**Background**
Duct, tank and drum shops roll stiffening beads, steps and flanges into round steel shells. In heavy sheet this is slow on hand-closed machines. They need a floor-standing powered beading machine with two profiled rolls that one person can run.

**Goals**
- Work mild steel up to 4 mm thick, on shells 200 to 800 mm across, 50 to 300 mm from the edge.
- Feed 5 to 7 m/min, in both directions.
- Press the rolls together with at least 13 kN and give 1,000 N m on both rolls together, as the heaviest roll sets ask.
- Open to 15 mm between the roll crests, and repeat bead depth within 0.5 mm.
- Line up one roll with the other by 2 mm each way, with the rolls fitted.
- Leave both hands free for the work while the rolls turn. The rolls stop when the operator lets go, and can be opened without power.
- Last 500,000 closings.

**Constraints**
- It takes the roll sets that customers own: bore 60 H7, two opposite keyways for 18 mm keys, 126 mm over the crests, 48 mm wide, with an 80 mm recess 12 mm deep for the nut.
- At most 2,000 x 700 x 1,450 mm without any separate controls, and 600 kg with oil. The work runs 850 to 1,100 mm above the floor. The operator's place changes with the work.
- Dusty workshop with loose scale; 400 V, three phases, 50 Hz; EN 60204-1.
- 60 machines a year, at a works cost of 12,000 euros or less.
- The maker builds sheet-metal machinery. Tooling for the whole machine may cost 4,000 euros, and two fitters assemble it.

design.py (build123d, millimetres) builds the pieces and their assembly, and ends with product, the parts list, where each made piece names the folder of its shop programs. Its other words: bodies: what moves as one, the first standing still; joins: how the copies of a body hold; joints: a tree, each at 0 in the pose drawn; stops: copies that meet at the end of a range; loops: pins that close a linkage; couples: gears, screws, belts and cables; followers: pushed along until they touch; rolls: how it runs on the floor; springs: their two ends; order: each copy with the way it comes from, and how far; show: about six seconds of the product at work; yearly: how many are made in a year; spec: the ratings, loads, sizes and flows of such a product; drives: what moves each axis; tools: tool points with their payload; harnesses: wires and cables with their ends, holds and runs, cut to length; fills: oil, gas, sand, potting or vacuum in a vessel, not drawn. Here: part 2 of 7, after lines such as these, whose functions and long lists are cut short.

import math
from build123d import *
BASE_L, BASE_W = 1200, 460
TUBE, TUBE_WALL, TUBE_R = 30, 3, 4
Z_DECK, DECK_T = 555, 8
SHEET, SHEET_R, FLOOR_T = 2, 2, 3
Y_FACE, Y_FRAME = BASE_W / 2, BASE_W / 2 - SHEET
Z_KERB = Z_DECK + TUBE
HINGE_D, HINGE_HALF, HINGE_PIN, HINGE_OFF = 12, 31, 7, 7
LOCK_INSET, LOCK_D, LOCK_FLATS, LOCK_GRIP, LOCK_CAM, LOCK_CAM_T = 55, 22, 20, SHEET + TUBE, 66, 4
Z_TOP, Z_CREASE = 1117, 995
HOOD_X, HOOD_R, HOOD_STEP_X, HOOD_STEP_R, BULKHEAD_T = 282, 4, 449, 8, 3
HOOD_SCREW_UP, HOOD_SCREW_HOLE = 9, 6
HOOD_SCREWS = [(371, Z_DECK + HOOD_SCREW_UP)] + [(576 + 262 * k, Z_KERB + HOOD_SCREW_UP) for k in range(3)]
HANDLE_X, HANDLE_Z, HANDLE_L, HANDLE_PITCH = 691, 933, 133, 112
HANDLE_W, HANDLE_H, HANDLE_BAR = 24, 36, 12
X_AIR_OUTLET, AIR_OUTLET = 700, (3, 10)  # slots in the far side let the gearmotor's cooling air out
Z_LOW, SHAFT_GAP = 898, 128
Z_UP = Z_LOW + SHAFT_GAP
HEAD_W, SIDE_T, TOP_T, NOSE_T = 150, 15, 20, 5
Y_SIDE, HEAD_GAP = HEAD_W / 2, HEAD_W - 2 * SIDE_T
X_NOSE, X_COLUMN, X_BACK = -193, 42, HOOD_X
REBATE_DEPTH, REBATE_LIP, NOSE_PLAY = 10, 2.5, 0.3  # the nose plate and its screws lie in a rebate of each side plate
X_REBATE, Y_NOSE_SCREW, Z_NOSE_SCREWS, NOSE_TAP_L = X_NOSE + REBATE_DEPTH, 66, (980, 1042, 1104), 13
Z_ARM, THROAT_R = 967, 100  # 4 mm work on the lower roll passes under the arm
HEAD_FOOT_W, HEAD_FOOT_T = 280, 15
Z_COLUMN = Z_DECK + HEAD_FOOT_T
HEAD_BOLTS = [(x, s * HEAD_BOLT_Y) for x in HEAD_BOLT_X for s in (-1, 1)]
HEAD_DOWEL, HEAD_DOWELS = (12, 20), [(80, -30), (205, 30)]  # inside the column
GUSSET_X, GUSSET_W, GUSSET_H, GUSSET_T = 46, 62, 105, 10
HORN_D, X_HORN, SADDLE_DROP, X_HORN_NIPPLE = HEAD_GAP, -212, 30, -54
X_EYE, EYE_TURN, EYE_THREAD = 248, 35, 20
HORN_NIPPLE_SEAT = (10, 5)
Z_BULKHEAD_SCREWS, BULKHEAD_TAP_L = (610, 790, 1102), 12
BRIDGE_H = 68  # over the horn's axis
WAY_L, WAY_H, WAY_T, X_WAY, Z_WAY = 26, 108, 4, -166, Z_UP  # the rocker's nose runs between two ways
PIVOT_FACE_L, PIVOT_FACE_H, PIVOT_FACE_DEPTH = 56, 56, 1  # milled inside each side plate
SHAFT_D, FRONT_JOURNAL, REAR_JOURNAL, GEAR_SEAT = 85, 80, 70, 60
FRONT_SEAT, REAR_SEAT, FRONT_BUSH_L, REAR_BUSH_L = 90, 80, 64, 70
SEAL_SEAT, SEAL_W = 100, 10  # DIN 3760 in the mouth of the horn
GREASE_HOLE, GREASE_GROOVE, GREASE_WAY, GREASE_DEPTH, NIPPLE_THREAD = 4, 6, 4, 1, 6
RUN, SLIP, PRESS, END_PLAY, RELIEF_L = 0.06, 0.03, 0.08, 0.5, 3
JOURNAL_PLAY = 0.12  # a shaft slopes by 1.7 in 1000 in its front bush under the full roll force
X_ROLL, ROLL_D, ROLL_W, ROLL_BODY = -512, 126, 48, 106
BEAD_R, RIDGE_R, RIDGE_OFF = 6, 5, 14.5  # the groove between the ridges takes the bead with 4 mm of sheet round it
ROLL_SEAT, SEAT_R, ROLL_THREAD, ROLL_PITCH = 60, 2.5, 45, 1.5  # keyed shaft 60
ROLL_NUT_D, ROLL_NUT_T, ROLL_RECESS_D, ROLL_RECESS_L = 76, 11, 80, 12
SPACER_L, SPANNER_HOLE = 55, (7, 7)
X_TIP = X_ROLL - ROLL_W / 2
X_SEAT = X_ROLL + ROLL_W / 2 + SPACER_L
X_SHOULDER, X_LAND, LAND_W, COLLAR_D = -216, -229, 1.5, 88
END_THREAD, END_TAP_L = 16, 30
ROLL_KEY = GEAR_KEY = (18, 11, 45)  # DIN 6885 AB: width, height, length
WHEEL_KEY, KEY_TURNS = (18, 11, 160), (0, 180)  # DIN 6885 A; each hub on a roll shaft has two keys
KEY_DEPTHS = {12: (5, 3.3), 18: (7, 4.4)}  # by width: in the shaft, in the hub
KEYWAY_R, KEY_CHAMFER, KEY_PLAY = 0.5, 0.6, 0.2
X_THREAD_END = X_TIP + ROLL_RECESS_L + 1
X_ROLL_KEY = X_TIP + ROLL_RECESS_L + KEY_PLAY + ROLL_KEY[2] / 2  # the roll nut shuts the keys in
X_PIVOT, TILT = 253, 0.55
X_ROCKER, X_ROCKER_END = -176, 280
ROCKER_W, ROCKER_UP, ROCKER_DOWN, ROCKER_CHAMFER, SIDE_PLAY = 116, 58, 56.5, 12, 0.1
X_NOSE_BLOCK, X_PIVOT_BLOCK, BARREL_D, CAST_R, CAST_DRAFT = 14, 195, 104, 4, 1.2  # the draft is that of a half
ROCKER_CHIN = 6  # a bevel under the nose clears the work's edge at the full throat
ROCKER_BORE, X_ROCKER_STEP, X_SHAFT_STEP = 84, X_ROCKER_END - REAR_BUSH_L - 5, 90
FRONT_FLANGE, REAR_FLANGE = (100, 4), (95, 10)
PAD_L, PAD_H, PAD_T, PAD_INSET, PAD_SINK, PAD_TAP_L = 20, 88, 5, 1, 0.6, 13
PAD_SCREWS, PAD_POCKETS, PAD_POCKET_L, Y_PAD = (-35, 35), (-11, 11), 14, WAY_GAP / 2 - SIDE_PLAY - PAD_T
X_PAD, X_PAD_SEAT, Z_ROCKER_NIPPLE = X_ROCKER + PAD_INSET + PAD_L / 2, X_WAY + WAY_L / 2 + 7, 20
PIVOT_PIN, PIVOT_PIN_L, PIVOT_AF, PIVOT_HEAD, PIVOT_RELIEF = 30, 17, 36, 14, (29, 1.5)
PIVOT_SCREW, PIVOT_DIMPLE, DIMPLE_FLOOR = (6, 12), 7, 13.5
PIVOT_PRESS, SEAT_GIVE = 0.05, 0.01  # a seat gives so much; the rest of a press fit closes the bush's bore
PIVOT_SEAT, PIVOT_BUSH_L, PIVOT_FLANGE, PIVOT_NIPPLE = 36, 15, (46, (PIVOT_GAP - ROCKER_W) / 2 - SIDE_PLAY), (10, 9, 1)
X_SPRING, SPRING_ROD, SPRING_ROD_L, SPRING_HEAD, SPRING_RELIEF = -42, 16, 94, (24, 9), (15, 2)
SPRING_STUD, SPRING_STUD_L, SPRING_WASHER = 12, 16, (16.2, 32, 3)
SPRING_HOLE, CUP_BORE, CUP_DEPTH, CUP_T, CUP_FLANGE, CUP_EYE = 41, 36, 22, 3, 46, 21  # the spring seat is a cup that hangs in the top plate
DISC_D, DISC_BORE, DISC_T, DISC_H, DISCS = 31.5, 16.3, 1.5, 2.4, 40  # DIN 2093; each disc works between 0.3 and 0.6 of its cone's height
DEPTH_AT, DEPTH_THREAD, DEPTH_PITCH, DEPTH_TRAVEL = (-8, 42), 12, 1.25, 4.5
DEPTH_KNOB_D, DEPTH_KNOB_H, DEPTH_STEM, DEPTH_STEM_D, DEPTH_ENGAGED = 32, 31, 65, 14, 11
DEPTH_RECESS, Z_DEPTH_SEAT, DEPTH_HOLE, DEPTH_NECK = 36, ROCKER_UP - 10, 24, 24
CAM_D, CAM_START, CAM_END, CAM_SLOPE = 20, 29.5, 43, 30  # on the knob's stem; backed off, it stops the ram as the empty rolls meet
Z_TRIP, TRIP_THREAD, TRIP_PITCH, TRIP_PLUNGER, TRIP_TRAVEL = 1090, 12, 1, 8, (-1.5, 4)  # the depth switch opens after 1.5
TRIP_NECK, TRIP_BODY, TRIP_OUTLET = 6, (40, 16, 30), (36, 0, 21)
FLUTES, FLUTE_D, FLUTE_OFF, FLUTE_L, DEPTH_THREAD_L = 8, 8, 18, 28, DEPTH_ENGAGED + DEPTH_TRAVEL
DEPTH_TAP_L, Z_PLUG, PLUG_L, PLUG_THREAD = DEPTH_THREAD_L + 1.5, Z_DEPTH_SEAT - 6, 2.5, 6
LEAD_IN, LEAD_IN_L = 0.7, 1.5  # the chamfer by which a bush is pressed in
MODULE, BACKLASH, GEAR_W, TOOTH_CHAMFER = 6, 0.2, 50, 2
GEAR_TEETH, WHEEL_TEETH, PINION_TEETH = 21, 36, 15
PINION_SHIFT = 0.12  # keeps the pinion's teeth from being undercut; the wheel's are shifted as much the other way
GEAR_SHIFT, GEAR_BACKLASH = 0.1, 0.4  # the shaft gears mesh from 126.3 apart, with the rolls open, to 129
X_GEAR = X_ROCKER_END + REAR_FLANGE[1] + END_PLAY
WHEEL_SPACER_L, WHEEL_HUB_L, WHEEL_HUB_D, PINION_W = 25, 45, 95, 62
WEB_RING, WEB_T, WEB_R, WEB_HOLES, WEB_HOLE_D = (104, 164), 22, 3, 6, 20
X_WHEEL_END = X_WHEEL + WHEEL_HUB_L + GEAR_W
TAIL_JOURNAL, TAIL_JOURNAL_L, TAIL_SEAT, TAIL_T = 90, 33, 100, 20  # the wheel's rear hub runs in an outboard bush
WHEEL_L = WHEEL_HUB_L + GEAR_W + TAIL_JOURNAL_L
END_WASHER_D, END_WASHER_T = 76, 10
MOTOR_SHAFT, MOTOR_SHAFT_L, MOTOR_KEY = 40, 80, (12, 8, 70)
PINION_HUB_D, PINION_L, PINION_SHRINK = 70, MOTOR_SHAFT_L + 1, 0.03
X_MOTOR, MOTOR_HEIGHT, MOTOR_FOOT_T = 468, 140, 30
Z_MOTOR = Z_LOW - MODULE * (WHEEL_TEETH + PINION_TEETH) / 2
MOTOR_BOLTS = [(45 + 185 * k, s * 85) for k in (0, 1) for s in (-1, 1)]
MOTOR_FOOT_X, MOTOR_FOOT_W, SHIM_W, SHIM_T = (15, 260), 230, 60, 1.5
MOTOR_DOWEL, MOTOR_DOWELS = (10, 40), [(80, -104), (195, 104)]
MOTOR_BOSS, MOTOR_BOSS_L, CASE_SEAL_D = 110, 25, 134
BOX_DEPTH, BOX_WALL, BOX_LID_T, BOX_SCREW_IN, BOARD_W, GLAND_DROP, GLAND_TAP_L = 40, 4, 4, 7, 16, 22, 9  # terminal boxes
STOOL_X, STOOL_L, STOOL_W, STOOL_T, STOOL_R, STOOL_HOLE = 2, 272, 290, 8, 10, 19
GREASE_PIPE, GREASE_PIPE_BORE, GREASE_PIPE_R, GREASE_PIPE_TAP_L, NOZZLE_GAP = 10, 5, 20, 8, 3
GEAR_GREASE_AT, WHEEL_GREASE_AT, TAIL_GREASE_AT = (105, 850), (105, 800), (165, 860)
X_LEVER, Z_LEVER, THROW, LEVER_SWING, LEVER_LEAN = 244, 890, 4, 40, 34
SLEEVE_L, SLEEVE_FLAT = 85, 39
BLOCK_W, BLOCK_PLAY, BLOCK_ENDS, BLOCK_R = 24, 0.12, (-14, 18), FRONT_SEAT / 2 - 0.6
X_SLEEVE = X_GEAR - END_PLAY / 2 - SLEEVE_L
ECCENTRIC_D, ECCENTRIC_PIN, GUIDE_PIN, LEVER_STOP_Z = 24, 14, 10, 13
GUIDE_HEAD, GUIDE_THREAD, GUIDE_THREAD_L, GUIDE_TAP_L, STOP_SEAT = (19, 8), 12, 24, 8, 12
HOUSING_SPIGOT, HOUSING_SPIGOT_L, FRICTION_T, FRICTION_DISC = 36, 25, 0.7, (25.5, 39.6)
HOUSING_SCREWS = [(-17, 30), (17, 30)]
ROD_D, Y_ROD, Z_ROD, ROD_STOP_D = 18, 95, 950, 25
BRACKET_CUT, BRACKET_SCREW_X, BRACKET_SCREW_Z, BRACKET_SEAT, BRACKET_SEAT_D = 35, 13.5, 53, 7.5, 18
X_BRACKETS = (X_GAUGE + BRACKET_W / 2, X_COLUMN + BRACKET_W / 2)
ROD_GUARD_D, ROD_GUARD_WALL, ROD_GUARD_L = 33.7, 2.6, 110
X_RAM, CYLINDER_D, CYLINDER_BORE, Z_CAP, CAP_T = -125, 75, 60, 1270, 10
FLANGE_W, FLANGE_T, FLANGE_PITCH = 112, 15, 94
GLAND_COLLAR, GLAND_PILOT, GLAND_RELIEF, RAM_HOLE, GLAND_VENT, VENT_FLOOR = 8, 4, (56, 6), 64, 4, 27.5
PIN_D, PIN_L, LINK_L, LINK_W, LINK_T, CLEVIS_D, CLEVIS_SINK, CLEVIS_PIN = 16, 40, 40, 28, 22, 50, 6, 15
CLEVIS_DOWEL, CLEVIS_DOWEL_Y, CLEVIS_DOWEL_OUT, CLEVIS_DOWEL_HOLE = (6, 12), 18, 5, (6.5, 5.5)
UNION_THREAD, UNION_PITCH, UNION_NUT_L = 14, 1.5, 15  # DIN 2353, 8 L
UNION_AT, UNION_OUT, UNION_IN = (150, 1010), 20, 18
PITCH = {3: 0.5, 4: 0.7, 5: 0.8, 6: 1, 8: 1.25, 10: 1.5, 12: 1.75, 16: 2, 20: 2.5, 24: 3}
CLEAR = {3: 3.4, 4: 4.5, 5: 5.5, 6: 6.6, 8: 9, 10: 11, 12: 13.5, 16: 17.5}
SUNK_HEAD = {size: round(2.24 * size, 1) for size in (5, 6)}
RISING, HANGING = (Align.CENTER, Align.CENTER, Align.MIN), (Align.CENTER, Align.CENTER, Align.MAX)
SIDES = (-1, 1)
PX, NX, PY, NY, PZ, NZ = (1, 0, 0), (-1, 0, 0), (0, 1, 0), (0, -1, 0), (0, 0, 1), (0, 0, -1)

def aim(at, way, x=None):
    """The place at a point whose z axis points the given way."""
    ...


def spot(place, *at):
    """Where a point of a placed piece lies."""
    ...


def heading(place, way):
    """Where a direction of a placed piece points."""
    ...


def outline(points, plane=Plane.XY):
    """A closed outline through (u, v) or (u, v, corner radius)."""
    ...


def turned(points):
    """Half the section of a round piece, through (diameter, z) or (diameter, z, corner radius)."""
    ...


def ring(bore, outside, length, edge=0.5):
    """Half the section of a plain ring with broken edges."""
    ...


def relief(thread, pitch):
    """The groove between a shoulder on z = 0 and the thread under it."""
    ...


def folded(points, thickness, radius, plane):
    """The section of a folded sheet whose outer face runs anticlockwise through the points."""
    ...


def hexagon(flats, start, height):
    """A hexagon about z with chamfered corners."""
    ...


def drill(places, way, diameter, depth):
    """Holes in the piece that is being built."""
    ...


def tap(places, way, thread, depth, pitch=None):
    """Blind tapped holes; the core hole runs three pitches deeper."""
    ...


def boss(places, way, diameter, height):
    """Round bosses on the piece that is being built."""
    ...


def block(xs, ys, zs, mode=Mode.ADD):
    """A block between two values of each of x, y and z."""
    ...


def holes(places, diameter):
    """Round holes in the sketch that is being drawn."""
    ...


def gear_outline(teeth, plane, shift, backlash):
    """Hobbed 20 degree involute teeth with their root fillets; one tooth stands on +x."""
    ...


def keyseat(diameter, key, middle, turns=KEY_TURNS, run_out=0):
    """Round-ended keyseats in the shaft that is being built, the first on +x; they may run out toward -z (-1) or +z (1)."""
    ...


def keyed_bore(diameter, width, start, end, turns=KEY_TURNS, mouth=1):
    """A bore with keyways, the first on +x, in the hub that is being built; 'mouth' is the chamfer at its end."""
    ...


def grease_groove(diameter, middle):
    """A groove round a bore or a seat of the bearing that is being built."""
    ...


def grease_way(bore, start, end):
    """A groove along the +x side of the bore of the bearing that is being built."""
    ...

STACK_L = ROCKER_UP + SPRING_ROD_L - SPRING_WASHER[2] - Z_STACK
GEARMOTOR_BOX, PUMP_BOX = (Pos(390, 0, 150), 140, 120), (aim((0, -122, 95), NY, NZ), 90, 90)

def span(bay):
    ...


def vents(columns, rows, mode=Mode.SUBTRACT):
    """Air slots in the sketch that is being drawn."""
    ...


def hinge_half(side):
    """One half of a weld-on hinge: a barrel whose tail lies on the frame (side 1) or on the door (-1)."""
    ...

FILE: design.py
def make_hinge_socket():
    with BuildPart() as part:
        add(hinge_half(-1))
        drill([(0, 0, 0)], PZ, HINGE_PIN, 22)
    return part.part


def make_lock_body():
    """Quarter-turn lock; the door's face lies on z = 0."""
    with BuildPart() as part:
        Cylinder(LOCK_D / 2, 28, align=HANGING)
        Box(LOCK_FLATS, LOCK_FLATS, 28, align=HANGING, mode=Mode.INTERSECT)
        revolve(turned([(0, 0), (28, 0), (28, 2), (24, 5), (0, 5)]))
        revolve(turned([(0, 5), (18, 5), (18, -8), (12, -8), (12, -28), (0, -28)]), mode=Mode.SUBTRACT)
    return part.part


def make_lock_insert():
    """The double-bit insert; its square end drives the cam."""
    with BuildPart() as part:
        revolve(turned([(0, 3), (5, 3), (5, -4), (17.8, -4), (17.8, -8), (11.9, -8), (11.9, -28), (16, -28), (16, -LOCK_GRIP), (0, -LOCK_GRIP)]))
        block((-1.5, 1.5), (-6.5, 6.5), (-4, 2))
        block((-4, 4), (-4, 4), (-LOCK_GRIP, 0.5 - LOCK_GRIP - LOCK_CAM_T))
        drill([(0, 0, -LOCK_GRIP - LOCK_CAM_T)], PZ, 6, LOCK_CAM_T + 10)
    return part.part


def make_lock_cam():
    """It hangs down, and catches behind the frame after a quarter turn."""
    with BuildPart() as part:
        with BuildSketch():
            with Locations((0, 10 - (LOCK_CAM + 10) / 2)):
                SlotOverall(LOCK_CAM + 10, 20, rotation=90)
            Rectangle(8.1, 8.1, mode=Mode.SUBTRACT)
        extrude(amount=-LOCK_CAM_T)
    return part.part


def make_lock_nut():
    return thin_nut(LOCK_D, 27, 5)


def make_door_knob():
    with BuildPart() as part:
        with Locations((0, 0, 16)):
            Sphere(12.5)
        boss([(0, 0, 0)], PZ, 15, 8)
        drill([(0, 0, 0)], PZ, 6, 13)
    return part.part


# ---------------------------------------------------------------- hood


def hood_corners(inset, bottom):
    """The hood's section, anticlockwise, that far inside its outer face."""
    slope = math.atan2(Z_TOP - Z_CREASE, Y_FACE - Y_SIDE)
    crease = (Y_FACE - inset, Z_CREASE - inset * math.tan((math.pi / 2 - slope) / 2))
    ridge = (Y_SIDE - inset * math.tan(slope / 2), Z_TOP - inset)
    half = [(Y_FACE - inset, bottom), crease, ridge]
    return [(y, z - Z_DECK) for y, z in half + [(-y, z) for y, z in half[::-1]]]


def hood_wall(inset, bottom):
    corners = hood_corners(inset, bottom)
    return outline([corners[0], *[(*p, HOOD_R + SHEET - inset) for p in corners[1:-1]], corners[-1]])


def make_hood():
    """Origin on the deck, at the hood's front edge."""
    length, step = BASE_L - HOOD_X, HOOD_STEP_X - HOOD_X
    with BuildPart() as part:
        extrude(folded(hood_corners(0, Z_DECK), SHEET, HOOD_R, Plane.YZ), amount=length, dir=PX)
        extrude(outline([(step, 0), (length, 0), (length, TUBE), (step, TUBE, HOOD_STEP_R)], Plane.XZ), amount=Y_FACE, both=True, mode=Mode.SUBTRACT)
        drill([(x - HOOD_X, -Y_FACE, z - Z_DECK) for x, z in HOOD_SCREWS], PY, HOOD_SCREW_HOLE, BASE_W)
        drill([(HANDLE_X - HOOD_X + s * HANDLE_PITCH / 2, -Y_FACE, HANDLE_Z - Z_DECK) for s in (-1, 1)], PY, CLEAR[6], BASE_W)
        with BuildSketch(Plane.XZ.offset(-Y_FACE)), Locations((X_AIR_OUTLET - HOOD_X, Z_MOTOR - Z_DECK)):
            vents(*AIR_OUTLET, Mode.ADD)
        extrude(amount=SHEET, mode=Mode.SUBTRACT)
    return part.part


def make_hood_back():
    with BuildPart() as part:
        with BuildSketch():
            add(hood_wall(SHEET, Z_KERB))
            with Locations((0, Z_MOTOR - Z_DECK)):
                vents(3, 13)
        extrude(amount=SHEET)
    return part.part


BULKHEAD_SCREWS = [(s * (Y_SIDE - SIDE_T / 2), z) for s in (-1, 1) for z in Z_BULKHEAD_SCREWS]


def make_hood_front():
    """Closes the hood against the back of the head."""
    with BuildPart() as part:
        with BuildSketch():
            add(hood_wall(SHEET + 1, Z_DECK))
            holes([(0, Z_LOW - Z_DECK)], FRONT_SEAT + 6)
            holes([(0, Z_UP - Z_DECK)], REAR_FLANGE[0] + 7)
            holes([(s * Y_ROD, Z_ROD - Z_DECK) for s in (-1, 1)], ROD_STOP_D + 3)
            holes([(UNION_AT[0], UNION_AT[1] - Z_DECK)], UNION_THREAD + 0.5)
            holes([(y, z - Z_DECK) for y, z in BULKHEAD_SCREWS], CLEAR[6])
            holes([(y, z - Z_DECK) for y, z in (GEAR_GREASE_AT, WHEEL_GREASE_AT)], GREASE_PIPE + 0.2)
            holes([(TAIL_GREASE_AT[0], TAIL_GREASE_AT[1] - Z_DECK)], GREASE_PIPE + 4)
        extrude(amount=BULKHEAD_T)
    return part.part


def make_rod_guard():
    """A guide rod runs into it, so that no finger gets to the gears through its hole."""
    return flat_ring(ROD_GUARD_D - 2 * ROD_GUARD_WALL, ROD_GUARD_D, ROD_GUARD_L)


def make_hood_handle():
    half, under = HANDLE_L / 2, HANDLE_H - HANDLE_BAR
    with BuildPart() as part:
        extrude(outline([(-half, 0), (22 - half, 0), (26 - half, under, 8), (half - 26, under, 8), (half - 22, 0), (half, 0), (half - 2, HANDLE_H, 14), (2 - half, HANDLE_H, 14)], Plane.XZ), amount=HANDLE_W / 2, both=True)
        fillet(part.edges().filter_by(lambda e: abs(e.center().Y) > HANDLE_W / 2 - 0.1 and e.center().Z > 1), 3)
        screws = [(s * HANDLE_PITCH / 2, 0) for s in (-1, 1)]
        drill([(*at, 0) for at in screws], PZ, CLEAR[6], HANDLE_H)
        drill([(*at, 8) for at in screws], PZ, 12, HANDLE_H)
    return part.part


# ---------------------------------------------------------------- head


X_GUIDE_SCREW = X_LEVER
Z_NOSE_NIPPLE, NIPPLE_HOLE = Z_UP + Z_ROCKER_NIPPLE, 26
PLUG_HOLE_AT, PLUG_HOLE = (DEPTH_AT[0], Z_UP + Z_PLUG + 2), 10
PIVOT_FACE = (X_BACK - PIVOT_FACE_L, X_BACK), (SHAFT_GAP - PIVOT_FACE_H / 2, SHAFT_GAP + PIVOT_FACE_H / 2)


def bracket_screws(x, cut):
    return [(x + a * BRACKET_SCREW_X, Z_ROD + b * BRACKET_SCREW_Z) for b in ((1,) if cut else (1, -1)) for a in (-1, 1)]


BRACKET_SCREWS = bracket_screws(X_BRACKETS[0], True) + bracket_screws(X_BRACKETS[1], False)


def on_side(points, z=0):
    """Points (x, z) of the machine on a side plate, whose origin is on the lower shaft's axis."""
    return [(x, height - Z_LOW, z) for x, height in points]


def nose_taps(inner):
    """The nose plate's screws in the side plate whose inner face lies on that z."""
    return on_side([(X_REBATE, z) for z in Z_NOSE_SCREWS], abs(Y_NOSE_SCREW - HEAD_GAP / 2 - inner))


def rebate(inner):
    """The x, y and z between which the nose plate's rebate is cut."""
    return (X_NOSE - 1, X_REBATE), (Z_ARM - Z_LOW - 1, Z_TOP - Z_LOW + 1), (inner - SIDE_T + REBATE_LIP, inner + SIDE_T - REBATE_LIP)


def side_plate(inner):
    """Its inner face lies on that z."""
    top, arm, foot = Z_TOP - Z_LOW, Z_ARM - Z_LOW, Z_COLUMN - Z_LOW
    with BuildPart() as part:
        extrude(outline([(X_NOSE, top), (X_NOSE, arm), (X_COLUMN, arm, THROAT_R), (X_COLUMN, foot), (X_BACK, foot), (X_BACK, top)]), amount=SIDE_T, dir=PZ)
        drill(on_side(BRACKET_SCREWS), PZ, 10, SIDE_T)
        drill(on_side([(X_PIVOT, Z_UP)]), PZ, PIVOT_PIN, SIDE_T)
        drill(on_side([(X_BACK, Z_UP)], SIDE_T / 2), NX, PIVOT_SCREW[0], X_BACK - X_PIVOT)
        block(*PIVOT_FACE, (inner - PIVOT_FACE_DEPTH, inner + PIVOT_FACE_DEPTH), Mode.SUBTRACT)
        tap(on_side([(X_BACK, z) for z in Z_BULKHEAD_SCREWS], SIDE_T / 2), NX, 6, BULKHEAD_TAP_L)
        block(*rebate(inner), Mode.SUBTRACT)
        tap(nose_taps(inner), PX, 6, NOSE_TAP_L)
    return part.part


def make_near_side_plate():
    with BuildPart() as part:
        add(side_plate(0))
        drill(on_side([(X_LEVER, Z_LEVER)]), PZ, HOUSING_SPIGOT, SIDE_T)
        drill(on_side([(X_LEVER + x, Z_LEVER + z) for x, z in HOUSING_SCREWS]), PZ, 6, SIDE_T)
    return part.part


def make_far_side_plate():
    with BuildPart() as part:
        add(side_plate(SIDE_T))
        drill(on_side([(X_GUIDE_SCREW, Z_LOW)]), PZ, GUIDE_THREAD, SIDE_T)
        drill(on_side([(X_RAM, Z_NOSE_NIPPLE)]), PZ, NIPPLE_HOLE, SIDE_T)  # reaches the rocker's grease nipple
        drill(on_side([PLUG_HOLE_AT]), PZ, PLUG_HOLE, SIDE_T)  # reaches the screw that sets the depth knob's friction
        drill(on_side([(DEPTH_AT[0], Z_TRIP)]), PZ, TRIP_THREAD, SIDE_T)
    return part.part


def make_nipple_cover():
    """Keeps fingers from the grease nipple that moves behind it; the side plate's face lies on z = 0."""
    spigot = NIPPLE_HOLE + 0.6
    with BuildPart() as part:
        revolve(turned([(0, -4), (spigot - 2, -4), (spigot, -3), (spigot, 0), (spigot + 5, 0), (spigot + 5, 2, 1), (0, 2)]))
    return part.part


FLANGE_SCREWS = [(x * FLANGE_PITCH / 2, y * FLANGE_PITCH / 2) for x in (-1, 1) for y in (-1, 1)]


def make_top_plate(front=X_REBATE):
    with BuildPart() as part:
        with BuildSketch():
            with Locations(((front + X_BACK) / 2, 0)):
                Rectangle(X_BACK - front, HEAD_GAP)
            holes([(X_RAM, 0)], RAM_HOLE)
            holes([(X_RAM + x, y) for x, y in FLANGE_SCREWS], 10)
            holes([(X_SPRING, 0)], SPRING_HOLE)
            holes([(X_EYE, 0)], EYE_THREAD)
            holes([DEPTH_AT], DEPTH_HOLE)
        extrude(amount=-TOP_T)
    return part.part


def make_way():
    """Welded inside a side plate; its face, on z = 0, is milled through the open nose of the welded head."""
    with BuildPart() as part:
        with BuildSketch():
            RectangleRounded(WAY_L, WAY_H, 3)
        extrude(amount=WAY_T)
    return part.part


NOSE_SCREWS = [(s * Y_NOSE_SCREW, z - Z_UP) for s in SIDES for z in Z_NOSE_SCREWS]


def make_nose_plate():
    """Screwed on once the ways are milled, it shuts the nose and ties the side plates; origin on the upper shaft's level axis."""
    with BuildPart() as part:
        with BuildSketch():
            with Locations((0, (Z_TOP + Z_ARM) / 2 - Z_UP)):
                RectangleRounded(HEAD_W - 2 * (REBATE_LIP + NOSE_PLAY), Z_TOP - Z_ARM, 2)
            SlotOverall(COLLAR_D + 20, COLLAR_D + 4, rotation=90, mode=Mode.SUBTRACT)
            holes(NOSE_SCREWS, CLEAR[6])
        extrude(amount=NOSE_T)
    return part.part


def make_saddle_plate():
    """Front and back wall of the column; the horn lies in it."""
    with BuildPart() as part:
        with BuildSketch():
            with Locations((0, -SADDLE_DROP)):
                Rectangle(HEAD_GAP, Z_LOW - SADDLE_DROP - Z_COLUMN, align=(Align.CENTER, Align.MAX))
            holes([(0, 0)], HORN_D)
        extrude(amount=SIDE_T)
    return part.part


def make_horn_bridge():
    """Welded between the side plates over the horn's tail, which the roll force levers up against it."""
    with BuildPart() as part:
        with BuildSketch():
            with Locations((0, SADDLE_DROP)):
                Rectangle(HEAD_GAP, BRIDGE_H - SADDLE_DROP, align=(Align.CENTER, Align.MIN))
            holes([(0, 0)], HORN_D)
        extrude(amount=SIDE_T)
    return part.part


def make_head_foot():
    with BuildPart() as part:
        with BuildSketch():
            with Locations((X_BACK / 2, 0)):
                RectangleRounded(X_BACK, HEAD_FOOT_W, 3)
            holes(HEAD_BOLTS, CLEAR[16])
            holes(HEAD_DOWELS, HEAD_DOWEL[0])
        extrude(amount=HEAD_FOOT_T)
    return part.part


def make_gusset():
    with BuildPart() as part:
        extrude(outline([(0, 0), (GUSSET_W, 0), (GUSSET_W, 4), (4, GUSSET_H), (0, GUSSET_H)]), amount=GUSSET_T / 2, both=True)
    return part.part


def make_horn():
    """Along z, which is the machine's x; -y is the near side."""
    with BuildPart() as part:
        revolve(ring(FRONT_SEAT, HORN_D, X_BACK - X_HORN, 0.3).moved(Pos(0, 0, X_HORN)))
        drill([(0, 0, X_HORN)], PZ, SEAL_SEAT, SEAL_W)
        near = (0, -HORN_D / 2, X_HORN_NIPPLE)
        drill([near], PY, *HORN_NIPPLE_SEAT)
        drill([near], PY, NIPPLE_THREAD, HORN_D / 4)
        drill([(Z_LOW - Z_LEVER, -HORN_D / 2, X_LEVER)], PY, HOUSING_SPIGOT + 2, HORN_D / 4 + 3)
        drill([(0, HORN_D / 2, X_GUIDE_SCREW)], NY, CLEAR[GUIDE_THREAD], HORN_D / 4)
    return part.part


def make_shaft_seal():
    """Its lip points along +z, out of the horn: it keeps scale out, and lets spent grease pass from the bush."""
    shaft, seat = FRONT_JOURNAL - JOURNAL_PLAY, SEAL_SEAT + 0.2
    with BuildPart() as part:
        revolve(turned([(shaft + 2, 0), (seat, 0), (seat, SEAL_W), (seat - 4, SEAL_W), (seat - 4, 2), (shaft + 5, 2), (shaft + 6, SEAL_W - 2), (shaft + 2, SEAL_W - 2), (shaft - 0.6, SEAL_W - 3.5)]))
    return part.part


def make_lifting_eye():
    with BuildPart() as part:
        revolve(turned([(0, -30), (EYE_THREAD - 2, -30), (EYE_THREAD, -29), (EYE_THREAD, 0), (40, 0), (40, 5), (28, 15), (0, 15)]))
        with Locations(aim((0, 0, 39), PY)):
            Torus(28, 8)
    return part.part


# ---------------------------------------------------------------- rocker, shafts and rolls


def on_rocker(x):
    return x - X_PIVOT


def rocker_body(stock=0):
    """A nose block and a pivot block with a barrel between; the pattern has stock and draft on the faces that are machined."""
    side, top, draft = ROCKER_W / 2 + stock, ROCKER_UP + stock, CAST_DRAFT if stock else 0
    half = [(ROCKER_W / 2 - ROCKER_CHAMFER, -ROCKER_DOWN), (side, stock + ROCKER_CHAMFER - ROCKER_DOWN), (side + draft, 0), (side, top)]
    first, last, chin = on_rocker(X_NOSE_BLOCK), on_rocker(X_PIVOT_BLOCK), ROCKER_CHIN + stock
    with BuildPart() as part:
        for end, shoulder, way in ((on_rocker(X_ROCKER) - stock, first, 1), (on_rocker(X_ROCKER_END) + stock, last, -1)):
            corner = [(end, chin - ROCKER_DOWN), (end + chin, -ROCKER_DOWN)] if way > 0 else [(end, -ROCKER_DOWN)]
            sides = [(end, top), (end - way * draft, 0), *corner, (shoulder, -ROCKER_DOWN), (shoulder + way * CAST_DRAFT, 0), (shoulder - way * CAST_DRAFT * stock / ROCKER_UP, top)]
            extrude(outline(sides, Plane.XZ), amount=ROCKER_W, both=True)
        extrude(outline(half + [(-y, z) for y, z in half[::-1]], Plane.YZ), amount=X_PIVOT - X_ROLL, both=True, mode=Mode.INTERSECT)
        boss([(first, 0, 0)], PX, BARREL_D, last - first)
        fillet(part.edges(Select.NEW), CAST_R)
    return part.part


def make_rocker():
    """A cored casting that carries both bearings of the upper shaft."""
    front, back, side = on_rocker(X_ROCKER), on_rocker(X_ROCKER_END), ROCKER_W / 2
    depth = (on_rocker(DEPTH_AT[0]), DEPTH_AT[1])
    with BuildPart() as part:
        add(rocker_body())
        drill([(front, 0, 0)], PX, FRONT_SEAT, FRONT_BUSH_L + 2)
        drill([(front, 0, 0)], PX, ROCKER_BORE, X_ROCKER_STEP - X_ROCKER)
        drill([(back, 0, 0)], NX, REAR_SEAT, X_ROCKER_END - X_ROCKER_STEP)
        for x, way, seat in ((front, PX, FRONT_SEAT), (back, NX, REAR_SEAT)):
            with Locations(aim((x, 0, 0), way)):
                Cone(seat / 2 + LEAD_IN, seat / 2, LEAD_IN_L, align=RISING, mode=Mode.SUBTRACT)
        drill([(0, -side, 0)], PY, PIVOT_SEAT, ROCKER_W)
        for s in SIDES:
            block((front, on_rocker(X_PAD_SEAT)), (s * Y_PAD, s * side), (-ROCKER_UP, ROCKER_UP), Mode.SUBTRACT)
            tap([(on_rocker(X_PAD), s * Y_PAD, z) for z in PAD_SCREWS], (0, -s, 0), 6, PAD_TAP_L)
        drill([(on_rocker(X_RAM), 0, ROCKER_UP)], NZ, CLEVIS_D, CLEVIS_SINK)
        drill([(on_rocker(X_RAM), CLEVIS_DOWEL_Y, ROCKER_UP - CLEVIS_SINK)], NZ, *CLEVIS_DOWEL_HOLE)
        drill([(on_rocker(X_SPRING), 0, ROCKER_UP)], NZ, SPRING_STUD, ROCKER_UP)
        drill([(*depth, Z_DEPTH_SEAT)], PZ, DEPTH_RECESS, ROCKER_UP - Z_DEPTH_SEAT)
        tap([(*depth, Z_DEPTH_SEAT)], NZ, DEPTH_THREAD, DEPTH_TAP_L, DEPTH_PITCH)
        drill([(depth[0], side, Z_PLUG)], NY, PLUG_THREAD, side - DEPTH_AT[1])
        drill([(on_rocker(X_RAM), side, Z_ROCKER_NIPPLE)], NY, NIPPLE_THREAD, side)
    return part.part


def make_wear_pad():
    """Guides the rocker's nose between the ways; its two pockets hold grease."""
    with BuildPart() as part:
        with BuildSketch():
            RectangleRounded(PAD_L, PAD_H, 3)
        extrude(amount=PAD_T)
        with Locations(*[(0, y, PAD_T) for y in PAD_SCREWS]):
            CounterSinkHole(CLEAR[6] / 2, SUNK_HEAD[6] / 2 + PAD_SINK, PAD_T, 90)
        with BuildSketch(Plane.XY.offset(PAD_T)), Locations(*[(0, y) for y in PAD_POCKETS]):
            SlotOverall(PAD_POCKET_L, GREASE_GROOVE)
        extrude(amount=-GREASE_DEPTH, mode=Mode.SUBTRACT)
    return part.part


def bush(bore, seat, length, flange=None, press=PRESS):
    """A bronze bush from z = 0 on, with its flange below. It is bored oversize, and closes to its size when it is pressed in."""
    inside, outside, start = bore + press - SEAT_GIVE, seat + press, -flange[1] if flange else 0
    collar = [(flange[0], start), (flange[0], 0), (outside, 0)] if flange else [(outside - 1, 0), (outside, 0.5)]
    with BuildPart() as part:
        revolve(turned([(bore + 2, start), *collar, (outside, length - LEAD_IN_L), (outside - 2 * LEAD_IN, length), (bore + 2, length), (inside, length - 1), (inside, start + 1)]))
    return part.part


def rocker_bush(bore, seat, length, flange, grease_at):
    """Grease runs round the seat, through two holes, round the bore, and along it to the flange's thrust face."""
    with BuildPart() as part:
        add(bush(bore, seat, length, flange))
        grease_groove(seat + PRESS, grease_at)
        drill([(0, -seat, grease_at)], PY, GREASE_HOLE, 2 * seat)
        grease_groove(bore, grease_at)
        grease_way(bore, -flange[1], length)
    return part.part


FRONT_BUSH = (FRONT_JOURNAL, FRONT_SEAT, FRONT_BUSH_L, FRONT_FLANGE, X_RAM - X_ROCKER)
REAR_BUSH = (REAR_JOURNAL, REAR_SEAT, REAR_BUSH_L, REAR_FLANGE, X_ROCKER_END - X_PIVOT)


def make_horn_bush():
    with BuildPart() as part:
        add(bush(FRONT_JOURNAL, FRONT_SEAT, FRONT_BUSH_L))
        grease_groove(FRONT_JOURNAL, FRONT_BUSH_L / 2)
        grease_way(FRONT_JOURNAL, 0, FRONT_BUSH_L)
    return part.part


def make_front_bush():
    return rocker_bush(*FRONT_BUSH)


def make_rear_bush():
    return rocker_bush(*REAR_BUSH)


def make_pivot_bush():
    return bush(PIVOT_PIN + RUN - SLIP, PIVOT_SEAT, PIVOT_BUSH_L, PIVOT_FLANGE, PIVOT_PRESS)


def make_thrust_sleeve():
    """The lower shaft's rear bearing, which slides in the horn; origin at the eccentric."""
    start, outside = X_SLEEVE - X_LEVER, FRONT_SEAT - RUN
    with BuildPart() as part:
        revolve(ring(REAR_JOURNAL, outside, SLEEVE_L, 1).moved(Pos(0, 0, start)))
        block((-outside, outside), (-outside, -SLEEVE_FLAT), (-BLOCK_W / 2, BLOCK_W / 2), Mode.SUBTRACT)
        with BuildSketch(Plane(origin=(0, SLEEVE_FLAT, 0), x_dir=PZ, z_dir=PY)):
            SlotOverall(GUIDE_PIN + 2 * THROW, GUIDE_PIN)
        extrude(amount=GUIDE_PIN, mode=Mode.SUBTRACT)
        drill([(0, 0, 0)], PY, GREASE_HOLE, outside)
        grease_groove(REAR_JOURNAL, 0)
        grease_way(REAR_JOURNAL, start, start + SLEEVE_L)
    return part.part


def make_slide_block():
    """Lies in the thrust sleeve's cross slot, and spreads the rolls' end thrust from the eccentric's pin over its flanks."""
    with BuildPart() as part:
        Cylinder(BLOCK_R, BLOCK_W - BLOCK_PLAY)
        block(BLOCK_ENDS, (-FRONT_SEAT, -SLEEVE_FLAT - RUN), (-BLOCK_W, BLOCK_W), Mode.INTERSECT)
        drill([(Z_LOW - Z_LEVER - THROW, 0, 0)], NY, ECCENTRIC_PIN, FRONT_SEAT)
    return part.part

def shaft(step_x, end_x, land=False):
    """A roll shaft along z, which is the machine's x."""
    seat, front, rear, gear = ROLL_SEAT - SLIP, FRONT_JOURNAL - JOURNAL_PLAY, REAR_JOURNAL - JOURNAL_PLAY, GEAR_SEAT - SLIP
    root = ROLL_THREAD - 1.6 * ROLL_PITCH
    nose = [(0, X_TIP), (root - 0.6, X_TIP), (ROLL_THREAD, X_TIP + 1.5), (ROLL_THREAD, X_THREAD_END - RELIEF_L), (root, X_THREAD_END - RELIEF_L), (root, X_THREAD_END), (seat - 2, X_THREAD_END), (seat, X_THREAD_END + 1), (seat, X_SEAT, SEAT_R)]
    mark = [(SHAFT_D - sunk, X_LAND + s * LAND_W / 2) for sunk, s in ((0, -1), (1, -1), (1, 1), (0, 1))] if land else []
    body = [(SHAFT_D - 1, X_SEAT), (SHAFT_D, X_SEAT + 0.5), *mark, (SHAFT_D, X_SHOULDER - 0.5), (SHAFT_D - 1, X_SHOULDER), (front, X_SHOULDER, 0.8)]
    tail = [(front, step_x - 1), (front - 2, step_x), (rear, step_x, 0.8), (rear, X_GEAR - 0.5), (rear - 1, X_GEAR), (gear, X_GEAR, 0.8), (gear, end_x - 1.5), (gear - 3, end_x), (0, end_x)]
    with BuildPart() as part:
        revolve(turned(nose + body + tail))
        keyseat(ROLL_SEAT, ROLL_KEY, X_ROLL_KEY, run_out=-1)
        tap([(0, 0, end_x)], NZ, END_THREAD, END_TAP_L)
    return part.part


X_GEAR_KEY = X_GEAR + GEAR_W - KEY_PLAY - GEAR_KEY[2] / 2  # the end washer shuts the keys in
X_WHEEL_KEY = X_GEAR + 2 + WHEEL_KEY[2] / 2  # one pair of keys runs through the lower gear and the wheel


def make_upper_shaft():
    with BuildPart() as part:
        add(shaft(X_SHAFT_STEP, X_GEAR + GEAR_W - 1))
        keyseat(GEAR_SEAT, GEAR_KEY, X_GEAR_KEY, run_out=1)
    return part.part


def make_lower_shaft():
    with BuildPart() as part:
        add(shaft(X_SLEEVE - END_PLAY / 2, X_WHEEL_END - 1, land=True))
        keyseat(GEAR_SEAT, WHEEL_KEY, X_WHEEL_KEY)
    return part.part


def make_thrust_collar():
    with BuildPart() as part:
        revolve(ring(FRONT_JOURNAL, COLLAR_D, X_ROCKER - FRONT_FLANGE[1] - X_SHOULDER, 0.8))
    return part.part


def roll(profile):
    """A roll about z with its nut's recess toward -z."""
    half = ROLL_W / 2
    with BuildPart() as part:
        revolve(profile)
        revolve(turned([(0, -half), (ROLL_RECESS_D + 2, -half), (ROLL_RECESS_D, 1 - half), (ROLL_RECESS_D, ROLL_RECESS_L - half, 1), (0, ROLL_RECESS_L - half)]), mode=Mode.SUBTRACT)
        keyed_bore(ROLL_SEAT, ROLL_KEY[0], ROLL_RECESS_L - half, half)
    return part.part


def roll_blank():
    half = ROLL_W / 2
    return [(0, -half), (ROLL_BODY / 2, -half, 3), (ROLL_BODY / 2, half, 3), (0, half)]


def make_bead_roll():
    with BuildSketch(Plane.XZ) as profile:
        add(outline(roll_blank()))
        Rectangle(ROLL_D / 2 - BEAD_R, 2 * BEAD_R, align=(Align.MIN, Align.CENTER))
        with Locations((ROLL_D / 2 - BEAD_R, 0)):
            Circle(BEAD_R)
        fillet(profile.vertices().filter_by(lambda v: math.dist((v.X, abs(v.Y)), (ROLL_BODY / 2, BEAD_R)) < 0.1), 1.5)
    return roll(profile.sketch)


def make_groove_roll():
    crown, centre = ROLL_D / 2 - RIDGE_R, ROLL_D / 2
    reach = math.hypot(RIDGE_OFF, centre - crown)
    tangent = crown + (centre - crown) * RIDGE_R / reach
    with BuildSketch(Plane.XZ) as profile:
        add(outline(roll_blank()))
        Rectangle(crown, 2 * (RIDGE_OFF + RIDGE_R), align=(Align.MIN, Align.CENTER))
        Rectangle(tangent, 2 * RIDGE_OFF, align=(Align.MIN, Align.CENTER))
        with Locations((crown, -RIDGE_OFF), (crown, RIDGE_OFF)):
            Circle(RIDGE_R)
        holes([(centre, 0)], 2 * (reach - RIDGE_R))
    return roll(profile.sketch)


def make_roll_spacer():
    with BuildPart() as part:
        revolve(ring(ROLL_SEAT, SHAFT_D, SPACER_L))
        keyed_bore(ROLL_SEAT, ROLL_KEY[0], 0, SPACER_L, mouth=SEAT_R + 0.5)
    return part.part


def make_roll_nut():
    """A ring nut for a pin spanner; it bears on z = 0."""
    with BuildPart() as part:
        revolve(ring(ROLL_THREAD, ROLL_NUT_D, ROLL_NUT_T, 1))
        drill([(s * (ROLL_THREAD + ROLL_NUT_D) / 4, 0, ROLL_NUT_T) for s in (-1, 1)], NZ, *SPANNER_HOLE)
    return part.part


def parallel_key(key, square_end=False):
    """Form A, or form AB with its square end on -x."""
    width, height, length = key
    with BuildPart() as part:
        with BuildSketch():
            SlotOverall(length, width)
            if square_end:
                Rectangle(length / 2, width, align=(Align.MAX, Align.CENTER))
        extrude(amount=height)
        chamfer(part.edges().filter_by(Plane.XY), KEY_CHAMFER)
    return part.part


def key_places(axis, diameter, key, middle, turns=KEY_TURNS):
    return [axis * Rot(0, 0, turn) * aim((diameter / 2 - KEY_DEPTHS[key[0]][0], 0, middle), PX) for turn in turns]


def make_pivot_bolt():
    """Its plain shank fits the side plate's bore and carries the rocker; a set screw from the head's back stands in its dimple.
    Grease goes through it to the pivot bush and on to the rear bush.
    """
    pin, tip, (root, width) = PIVOT_PIN - SLIP, -SIDE_T - PIVOT_PIN_L, PIVOT_RELIEF
    with BuildPart() as part:
        add(hexagon(PIVOT_AF, 0, PIVOT_HEAD))
        revolve(turned([(0, 0), (root, 0), (root, -width), (pin, -width), (pin, tip + 1), (pin - 2, tip), (0, tip)]))
        tap([(0, 0, PIVOT_HEAD)], NZ, *PIVOT_NIPPLE)
        drill([(0, 0, PIVOT_HEAD)], NZ, GREASE_HOLE, PIVOT_HEAD - tip)
        drill([(0, 0, tip + PIVOT_PIN_L / 2)], PY, GREASE_HOLE - 1, pin)
        drill([(DIMPLE_FLOOR, 0, -SIDE_T / 2)], PX, PIVOT_DIMPLE, pin)
    return part.part


def grease_nipple(thread, flats):
    with BuildPart() as part:
        add(hexagon(flats, 0, 4))
        revolve(turned([(0, -5.5), (thread, -5.5), (thread, 0), (5, 4), (5, 7), (6.5, 8.5), (6.5, 10), (4, 12), (0, 12)]))
        drill([(0, 0, 12)], NZ, 2, 2)
    return part.part


def make_flush_nipple():
    with BuildPart() as part:
        revolve(turned([(0, -6), (6, -6), (6, 0), (8, 0), (8, 3), (6, 3), (2, 1), (0, 1)]))
    return part.part


def make_spring_rod():
    """A shoulder bolt whose hardened and ground shank guides every disc; its head bears on z = 0, and its shoulder is drawn tight on the rocker."""
    (root, width), tip = SPRING_RELIEF, -SPRING_ROD_L - SPRING_STUD_L
    guide = [(0, 0), (root, 0), (root, -width), (SPRING_ROD, -width), (SPRING_ROD, -SPRING_ROD_L)]
    stud = [*[(d, z - SPRING_ROD_L) for d, z in relief(SPRING_STUD, PITCH[SPRING_STUD])], (SPRING_STUD, tip + 1), (SPRING_STUD - 2, tip), (0, tip)]
    with BuildPart() as part:
        add(hexagon(SPRING_HEAD[0], 0, SPRING_HEAD[1]))
        revolve(turned(guide + stud))
    return part.part


def make_spring_washer():
    with BuildPart() as part:
        revolve(ring(*SPRING_WASHER, 0.2))
    return part.part


def make_spring_seat():
    """Its flange lies on the top plate, on z = 0; the discs have room in it to swing with the rocker."""
    body, bottom = SPRING_HOLE - 1, -CUP_DEPTH - CUP_T
    outside = [(body - 2, bottom), (body, bottom + 1), (body, 0, 0.5), (CUP_FLANGE, 0), (CUP_FLANGE, CUP_T - 1.5), (CUP_FLANGE - 3, CUP_T)]
    with BuildPart() as part:
        revolve(turned([(CUP_EYE, bottom), *outside, (CUP_BORE + 1, CUP_T), (CUP_BORE, CUP_T - 0.5), (CUP_BORE, -CUP_DEPTH, 0.5), (CUP_EYE, -CUP_DEPTH)]))
    return part.part


def make_spring_stack():
    """Disc springs in series, as fitted: both end discs bear with their outer rims."""
    pitch = STACK_L / DISCS
    rim = [(DISC_D, 0)]
    for waist in (k * pitch for k in range(1, DISCS, 2)):
        rim += [(DISC_D, waist - pitch + DISC_T * 0.8), (DISC_D - 5, waist), (DISC_D, waist + pitch - DISC_T * 0.8)]
    with BuildPart() as part:
        revolve(turned([(DISC_BORE, 0), *rim, (DISC_D, STACK_L), (DISC_BORE, STACK_L)]))
    return part.part


def make_depth_knob():
    """Screwed into the rocker, it goes down with the roll until the cam on its stem opens the depth switch, which stops the ram.
    The cam runs on past the switch, so that the knob never bears the ram's force.
    """
    top, rise = DEPTH_STEM + DEPTH_KNOB_H, (CAM_D - DEPTH_STEM_D) / 2 / math.tan(math.radians(CAM_SLOPE))
    screw = [(0, 0), (DEPTH_THREAD - 2, 0), (DEPTH_THREAD, 1), *[(d, z + DEPTH_THREAD_L) for d, z in relief(DEPTH_THREAD, DEPTH_PITCH)[::-1]]]
    stem = [(DEPTH_STEM_D, DEPTH_THREAD_L), (DEPTH_STEM_D, CAM_START), (CAM_D, CAM_START + rise), (CAM_D, CAM_END), (DEPTH_STEM_D, CAM_END), (DEPTH_STEM_D, DEPTH_STEM)]
    grip = [(DEPTH_NECK, DEPTH_STEM), (DEPTH_KNOB_D - 2, DEPTH_STEM + 10), (DEPTH_KNOB_D, top - 1.5), (DEPTH_KNOB_D - 3, top), (0, top)]
    with BuildPart() as part:
        revolve(turned(screw + stem + grip))
        with Locations((0, 0, top)), PolarLocations(FLUTE_OFF, FLUTES):
            Cylinder(FLUTE_D / 2, FLUTE_L, align=HANGING, mode=Mode.SUBTRACT)
    return part.part


def make_depth_switch():
    """The far side plate's outer face lies on z = 0; the cable leaves along +x."""
    (length, width, height), (end, _, level) = TRIP_BODY, TRIP_OUTLET
    with BuildPart() as part:
        block((end - 10 - length, end - 10), (-width / 2, width / 2), (TRIP_NECK, TRIP_NECK + height))
        fillet(part.edges().filter_by(Axis.Y), 2)
        boss([(end, 0, level)], NX, 10, 10)
        boss([(0, 0, -SIDE_T)], PZ, TRIP_THREAD, SIDE_T + TRIP_NECK)
        drill([(0, 0, -SIDE_T)], PZ, TRIP_PLUNGER + 0.05, SIDE_T + TRIP_TRAVEL[1] + 1)
    return part.part


def make_depth_switch_plunger():
    """Its ball end lies on the knob's stem."""
    ball = DEPTH_AT[1] + (DEPTH_STEM_D + TRIP_PLUNGER) / 2 - Y_SIDE
    with BuildPart() as part:
        boss([(0, 0, 0)], NZ, TRIP_PLUNGER, -ball)
        with Locations((0, 0, ball)):
            Sphere(TRIP_PLUNGER / 2)
    return part.part


def make_friction_plug():
    with BuildPart() as part:
        Cylinder(2.4, PLUG_L, align=RISING)
    return part.part


# ---------------------------------------------------------------- gears and gearmotor


def teeth_of(count, start, width, shift=0, backlash=BACKLASH):
    """A toothed disc whose teeth are chamfered at both ends."""
    tip, reach = MODULE * (count + 2 + 2 * shift), TOOTH_CHAMFER + 1
    with BuildPart() as part:
        extrude(gear_outline(count, Plane.XY.offset(start), shift, backlash), amount=width)
        for z, way in ((start, 1), (start + width, -1)):
            revolve(turned([(tip - 2 * TOOTH_CHAMFER, z), (tip + 2, z), (tip + 2, z + way * reach)]), mode=Mode.SUBTRACT)
    return part.part


def make_shaft_gear():
    with BuildPart() as part:
        add(teeth_of(GEAR_TEETH, 0, GEAR_W, GEAR_SHIFT, GEAR_BACKLASH))
        keyed_bore(GEAR_SEAT, GEAR_KEY[0], 0, GEAR_W)
    return part.part


def solid_wheel():
    journal, face = TAIL_JOURNAL - JOURNAL_PLAY, WHEEL_HUB_L + GEAR_W
    with BuildPart() as part:
        add(teeth_of(WHEEL_TEETH, WHEEL_HUB_L, GEAR_W, -PINION_SHIFT))
        revolve(turned([(0, 0), (WHEEL_HUB_D - 2, 0), (WHEEL_HUB_D, 1), (WHEEL_HUB_D, WHEEL_HUB_L, 2), (WHEEL_HUB_D + 10, WHEEL_HUB_L), (0, WHEEL_HUB_L + 1)]))
        revolve(turned([(0, face - 1), (journal + 10, face), (journal, face, 2), (journal, WHEEL_L - 1), (journal - 2, WHEEL_L), (0, WHEEL_L)]))
        keyed_bore(GEAR_SEAT, WHEEL_KEY[0], 0, WHEEL_L)
    return part.part


WEB_HOLE_PLACES = [spot(Rot(0, 0, 360 * (k + 0.5) / WEB_HOLES), sum(WEB_RING) / 4, 0, WHEEL_HUB_L + WEB_T) for k in range(WEB_HOLES)]


def make_drive_wheel():
    """Its rear hub is the lower shaft's outboard journal. It is dished, and its web is pierced to take a puller's claws."""
    (inner, outer), web, face = WEB_RING, WHEEL_HUB_L + WEB_T, WHEEL_HUB_L + GEAR_W
    with BuildPart() as part:
        add(solid_wheel())
        revolve(turned([(inner, face), (inner, web, WEB_R), (outer, web, WEB_R), (outer, face)]), mode=Mode.SUBTRACT)
        drill(WEB_HOLE_PLACES, NZ, WEB_HOLE_D, WEB_T)
    return part.part


def make_pinion():
    """Its hub covers the whole of the gearmotor's shaft end, on which it is shrunk and keyed."""
    with BuildPart() as part:
        add(teeth_of(PINION_TEETH, 0, PINION_W, PINION_SHIFT))
        revolve(turned([(0, PINION_W - 1), (PINION_HUB_D + 6, PINION_W), (PINION_HUB_D, PINION_W, 2), (PINION_HUB_D, PINION_L - 1), (PINION_HUB_D - 2, PINION_L), (0, PINION_L)]))
        keyed_bore(MOTOR_SHAFT, MOTOR_KEY[0], 0, PINION_L, KEY_TURNS[:1])
    return part.part


def make_wheel_spacer():
    with BuildPart() as part:
        revolve(ring(GEAR_SEAT, SHAFT_D, WHEEL_SPACER_L))
        keyed_bore(GEAR_SEAT, WHEEL_KEY[0], 0, WHEEL_SPACER_L)
    return part.part


def make_end_washer():
    with BuildPart() as part:
        revolve(ring(CLEAR[END_THREAD], END_WASHER_D, END_WASHER_T))
    return part.part


def finned(radius, count, depth, plane):
    """The section of a motor's ribbed frame."""
    with BuildSketch(plane) as sketch:
        Circle(radius - depth)
        with PolarLocations(radius - depth, count):
            Rectangle(2 * depth, 3)
    return sketch.sketch


def cowl_grille(place, diameter):
    """Rings of air slots in the end of the fan cowl that is being built."""
    with BuildSketch(Plane(place)) as slots:
        for outer in range(diameter - 10, 50, -24):
            Circle(outer / 2)
            Circle(outer / 2 - 6, mode=Mode.SUBTRACT)
        with PolarLocations(0, 3, angular_range=180):
            Rectangle(diameter, 6, mode=Mode.SUBTRACT)
    extrude(slots.sketch, amount=-4, mode=Mode.SUBTRACT)


def box_screws(length, width):
    return [(x * (length / 2 - BOX_SCREW_IN), y * (width / 2 - BOX_SCREW_IN)) for x in SIDES for y in SIDES]


def box_gland(box):
    mouth, _, width = box
    return mouth * aim((0, -width / 2, -GLAND_DROP), NY)


def box_board(box):
    """The face of the terminal board, across from the gland."""
    mouth, _, width = box
    return mouth * aim((0, width / 2 - BOX_WALL - BOARD_W, -GLAND_DROP), NY)


def terminal_box(box, gland, height):
    """An open box with its terminal board, on the unit that is being built; a box is the place of its mouth, its length and its width."""
    mouth, length, width = box
    inside, floor, entry = Plane(mouth), Plane(mouth).offset(-BOX_DEPTH), box_gland(box)
    with BuildSketch(inside) as walls:
        RectangleRounded(length, width, BOX_WALL)
    extrude(walls.sketch, amount=-height)
    with BuildSketch(inside) as room:
        Rectangle(length - 2 * BOX_WALL, width - 2 * BOX_WALL)
        holes(box_screws(length, width), 11)
    extrude(room.sketch, amount=-BOX_DEPTH, mode=Mode.SUBTRACT)
    with BuildSketch(floor) as board:
        with Locations((0, (width - BOARD_W) / 2 - BOX_WALL)):
            Rectangle(length - 38, BOARD_W)
    extrude(board.sketch, amount=BOX_DEPTH - GLAND_DROP + 7)
    boss([spot(entry, 0, 0, 0)], heading(entry, NZ), gland + 8, GLAND_TAP_L)
    drill([spot(entry, 0, 0, 0)], heading(entry, NZ), gland, GLAND_TAP_L)
    drill([spot(mouth, *at, 0) for at in box_screws(length, width)], heading(mouth, NZ), 4, 12)


def box_lid(box):
    _, length, width = box
    with BuildPart() as part:
        with BuildSketch():
            RectangleRounded(length, width, BOX_WALL)
            holes(box_screws(length, width), CLEAR[4])
        extrude(amount=BOX_LID_T)
        fillet(part.faces().sort_by(Axis.Z)[-1].outer_wire().edges(), 1.5)
    return part.part


def make_gearmotor_case():
    """Origin at the output shaft's shoulder; gear case, flange, finned motor and the cowl over brake and fan follow along +x."""
    sole, foot, half, roof = -MOTOR_HEIGHT, MOTOR_FOOT_T - MOTOR_HEIGHT, MOTOR_FOOT_W / 2, 88
    with BuildPart() as part:
        block(MOTOR_FOOT_X, (-half, half), (sole, foot))
        fillet(part.edges().filter_by(Axis.Z), 10)
        block(MOTOR_FOOT_X, (SHIM_W - half, half - SHIM_W), (sole, sole + 6), Mode.SUBTRACT)
        extrude(outline([(-68, foot), (68, foot), (68, 80, 50), (-68, 80, 50)], Plane.YZ.offset(MOTOR_BOSS_L)), amount=262 - MOTOR_BOSS_L, dir=PX)
        extrude(outline([(-92, foot), (92, foot), (92, roof, 45), (-92, roof, 45)], Plane.YZ.offset(65)), amount=145, dir=PX)
        for x in (110, 165):
            extrude(outline([(-half, foot), (half, foot), (92, 0), (-92, 0)], Plane.YZ.offset(x)), amount=5, both=True)
        block((70, 170), (-45, 45), (roof, roof + 6))  # inspection cover
        boss([(120 + x, y, roof + 6) for x, y in box_screws(96, 86)], PZ, 9, 3)
        add(port_plug(10, 14, 6, 16).moved(Pos(120, 0, roof + 6)))  # breather
        for z in (-30, foot + 14):  # level and drain plugs
            add(port_plug(12, 17, 6).moved(aim((137, -92, z), NY)))
        with Locations(aim((192, 0, roof + 18), PX)):
            Torus(20, 6)
        boss([(2, 0, 0)], PX, MOTOR_BOSS, MOTOR_BOSS_L - 2)
        boss([(262, 0, 0)], PX, 200, 18)
        extrude(finned(99, 24, 14, Plane.YZ.offset(280)), amount=220)
        revolve(outline([(500, 0), (500, 99), (665, 99, 20), (665, 0)]), axis=Axis.X)
        cowl_grille(aim((665, 0, 0), PX), 158)
        terminal_box(GEARMOTOR_BOX, 16, 70)
        drill([(*at, sole) for at in MOTOR_BOLTS], PZ, CLEAR[16], MOTOR_FOOT_T)
        drill([(*at, sole) for at in MOTOR_DOWELS], PZ, MOTOR_DOWEL[0], MOTOR_FOOT_T)
        drill([(2, 0, 0)], PX, 50, 60)
    return part.part


def make_motor_shim():
    """Lies under one foot of the gearmotor and sets the pinion's backlash; origin under the middle of both feet."""
    middle = sum(MOTOR_FOOT_X) / 2
    with BuildPart() as part:
        with BuildSketch():
            with Locations((0, (MOTOR_FOOT_W - SHIM_W) / 2)):
                RectangleRounded(span(MOTOR_FOOT_X), SHIM_W, 10)
            holes([(x - middle, y) for x, y in MOTOR_BOLTS], STOOL_HOLE)
            holes([(x - middle, y) for x, y in MOTOR_DOWELS], MOTOR_DOWEL[0] + 3)
        extrude(amount=SHIM_T)
    return part.part
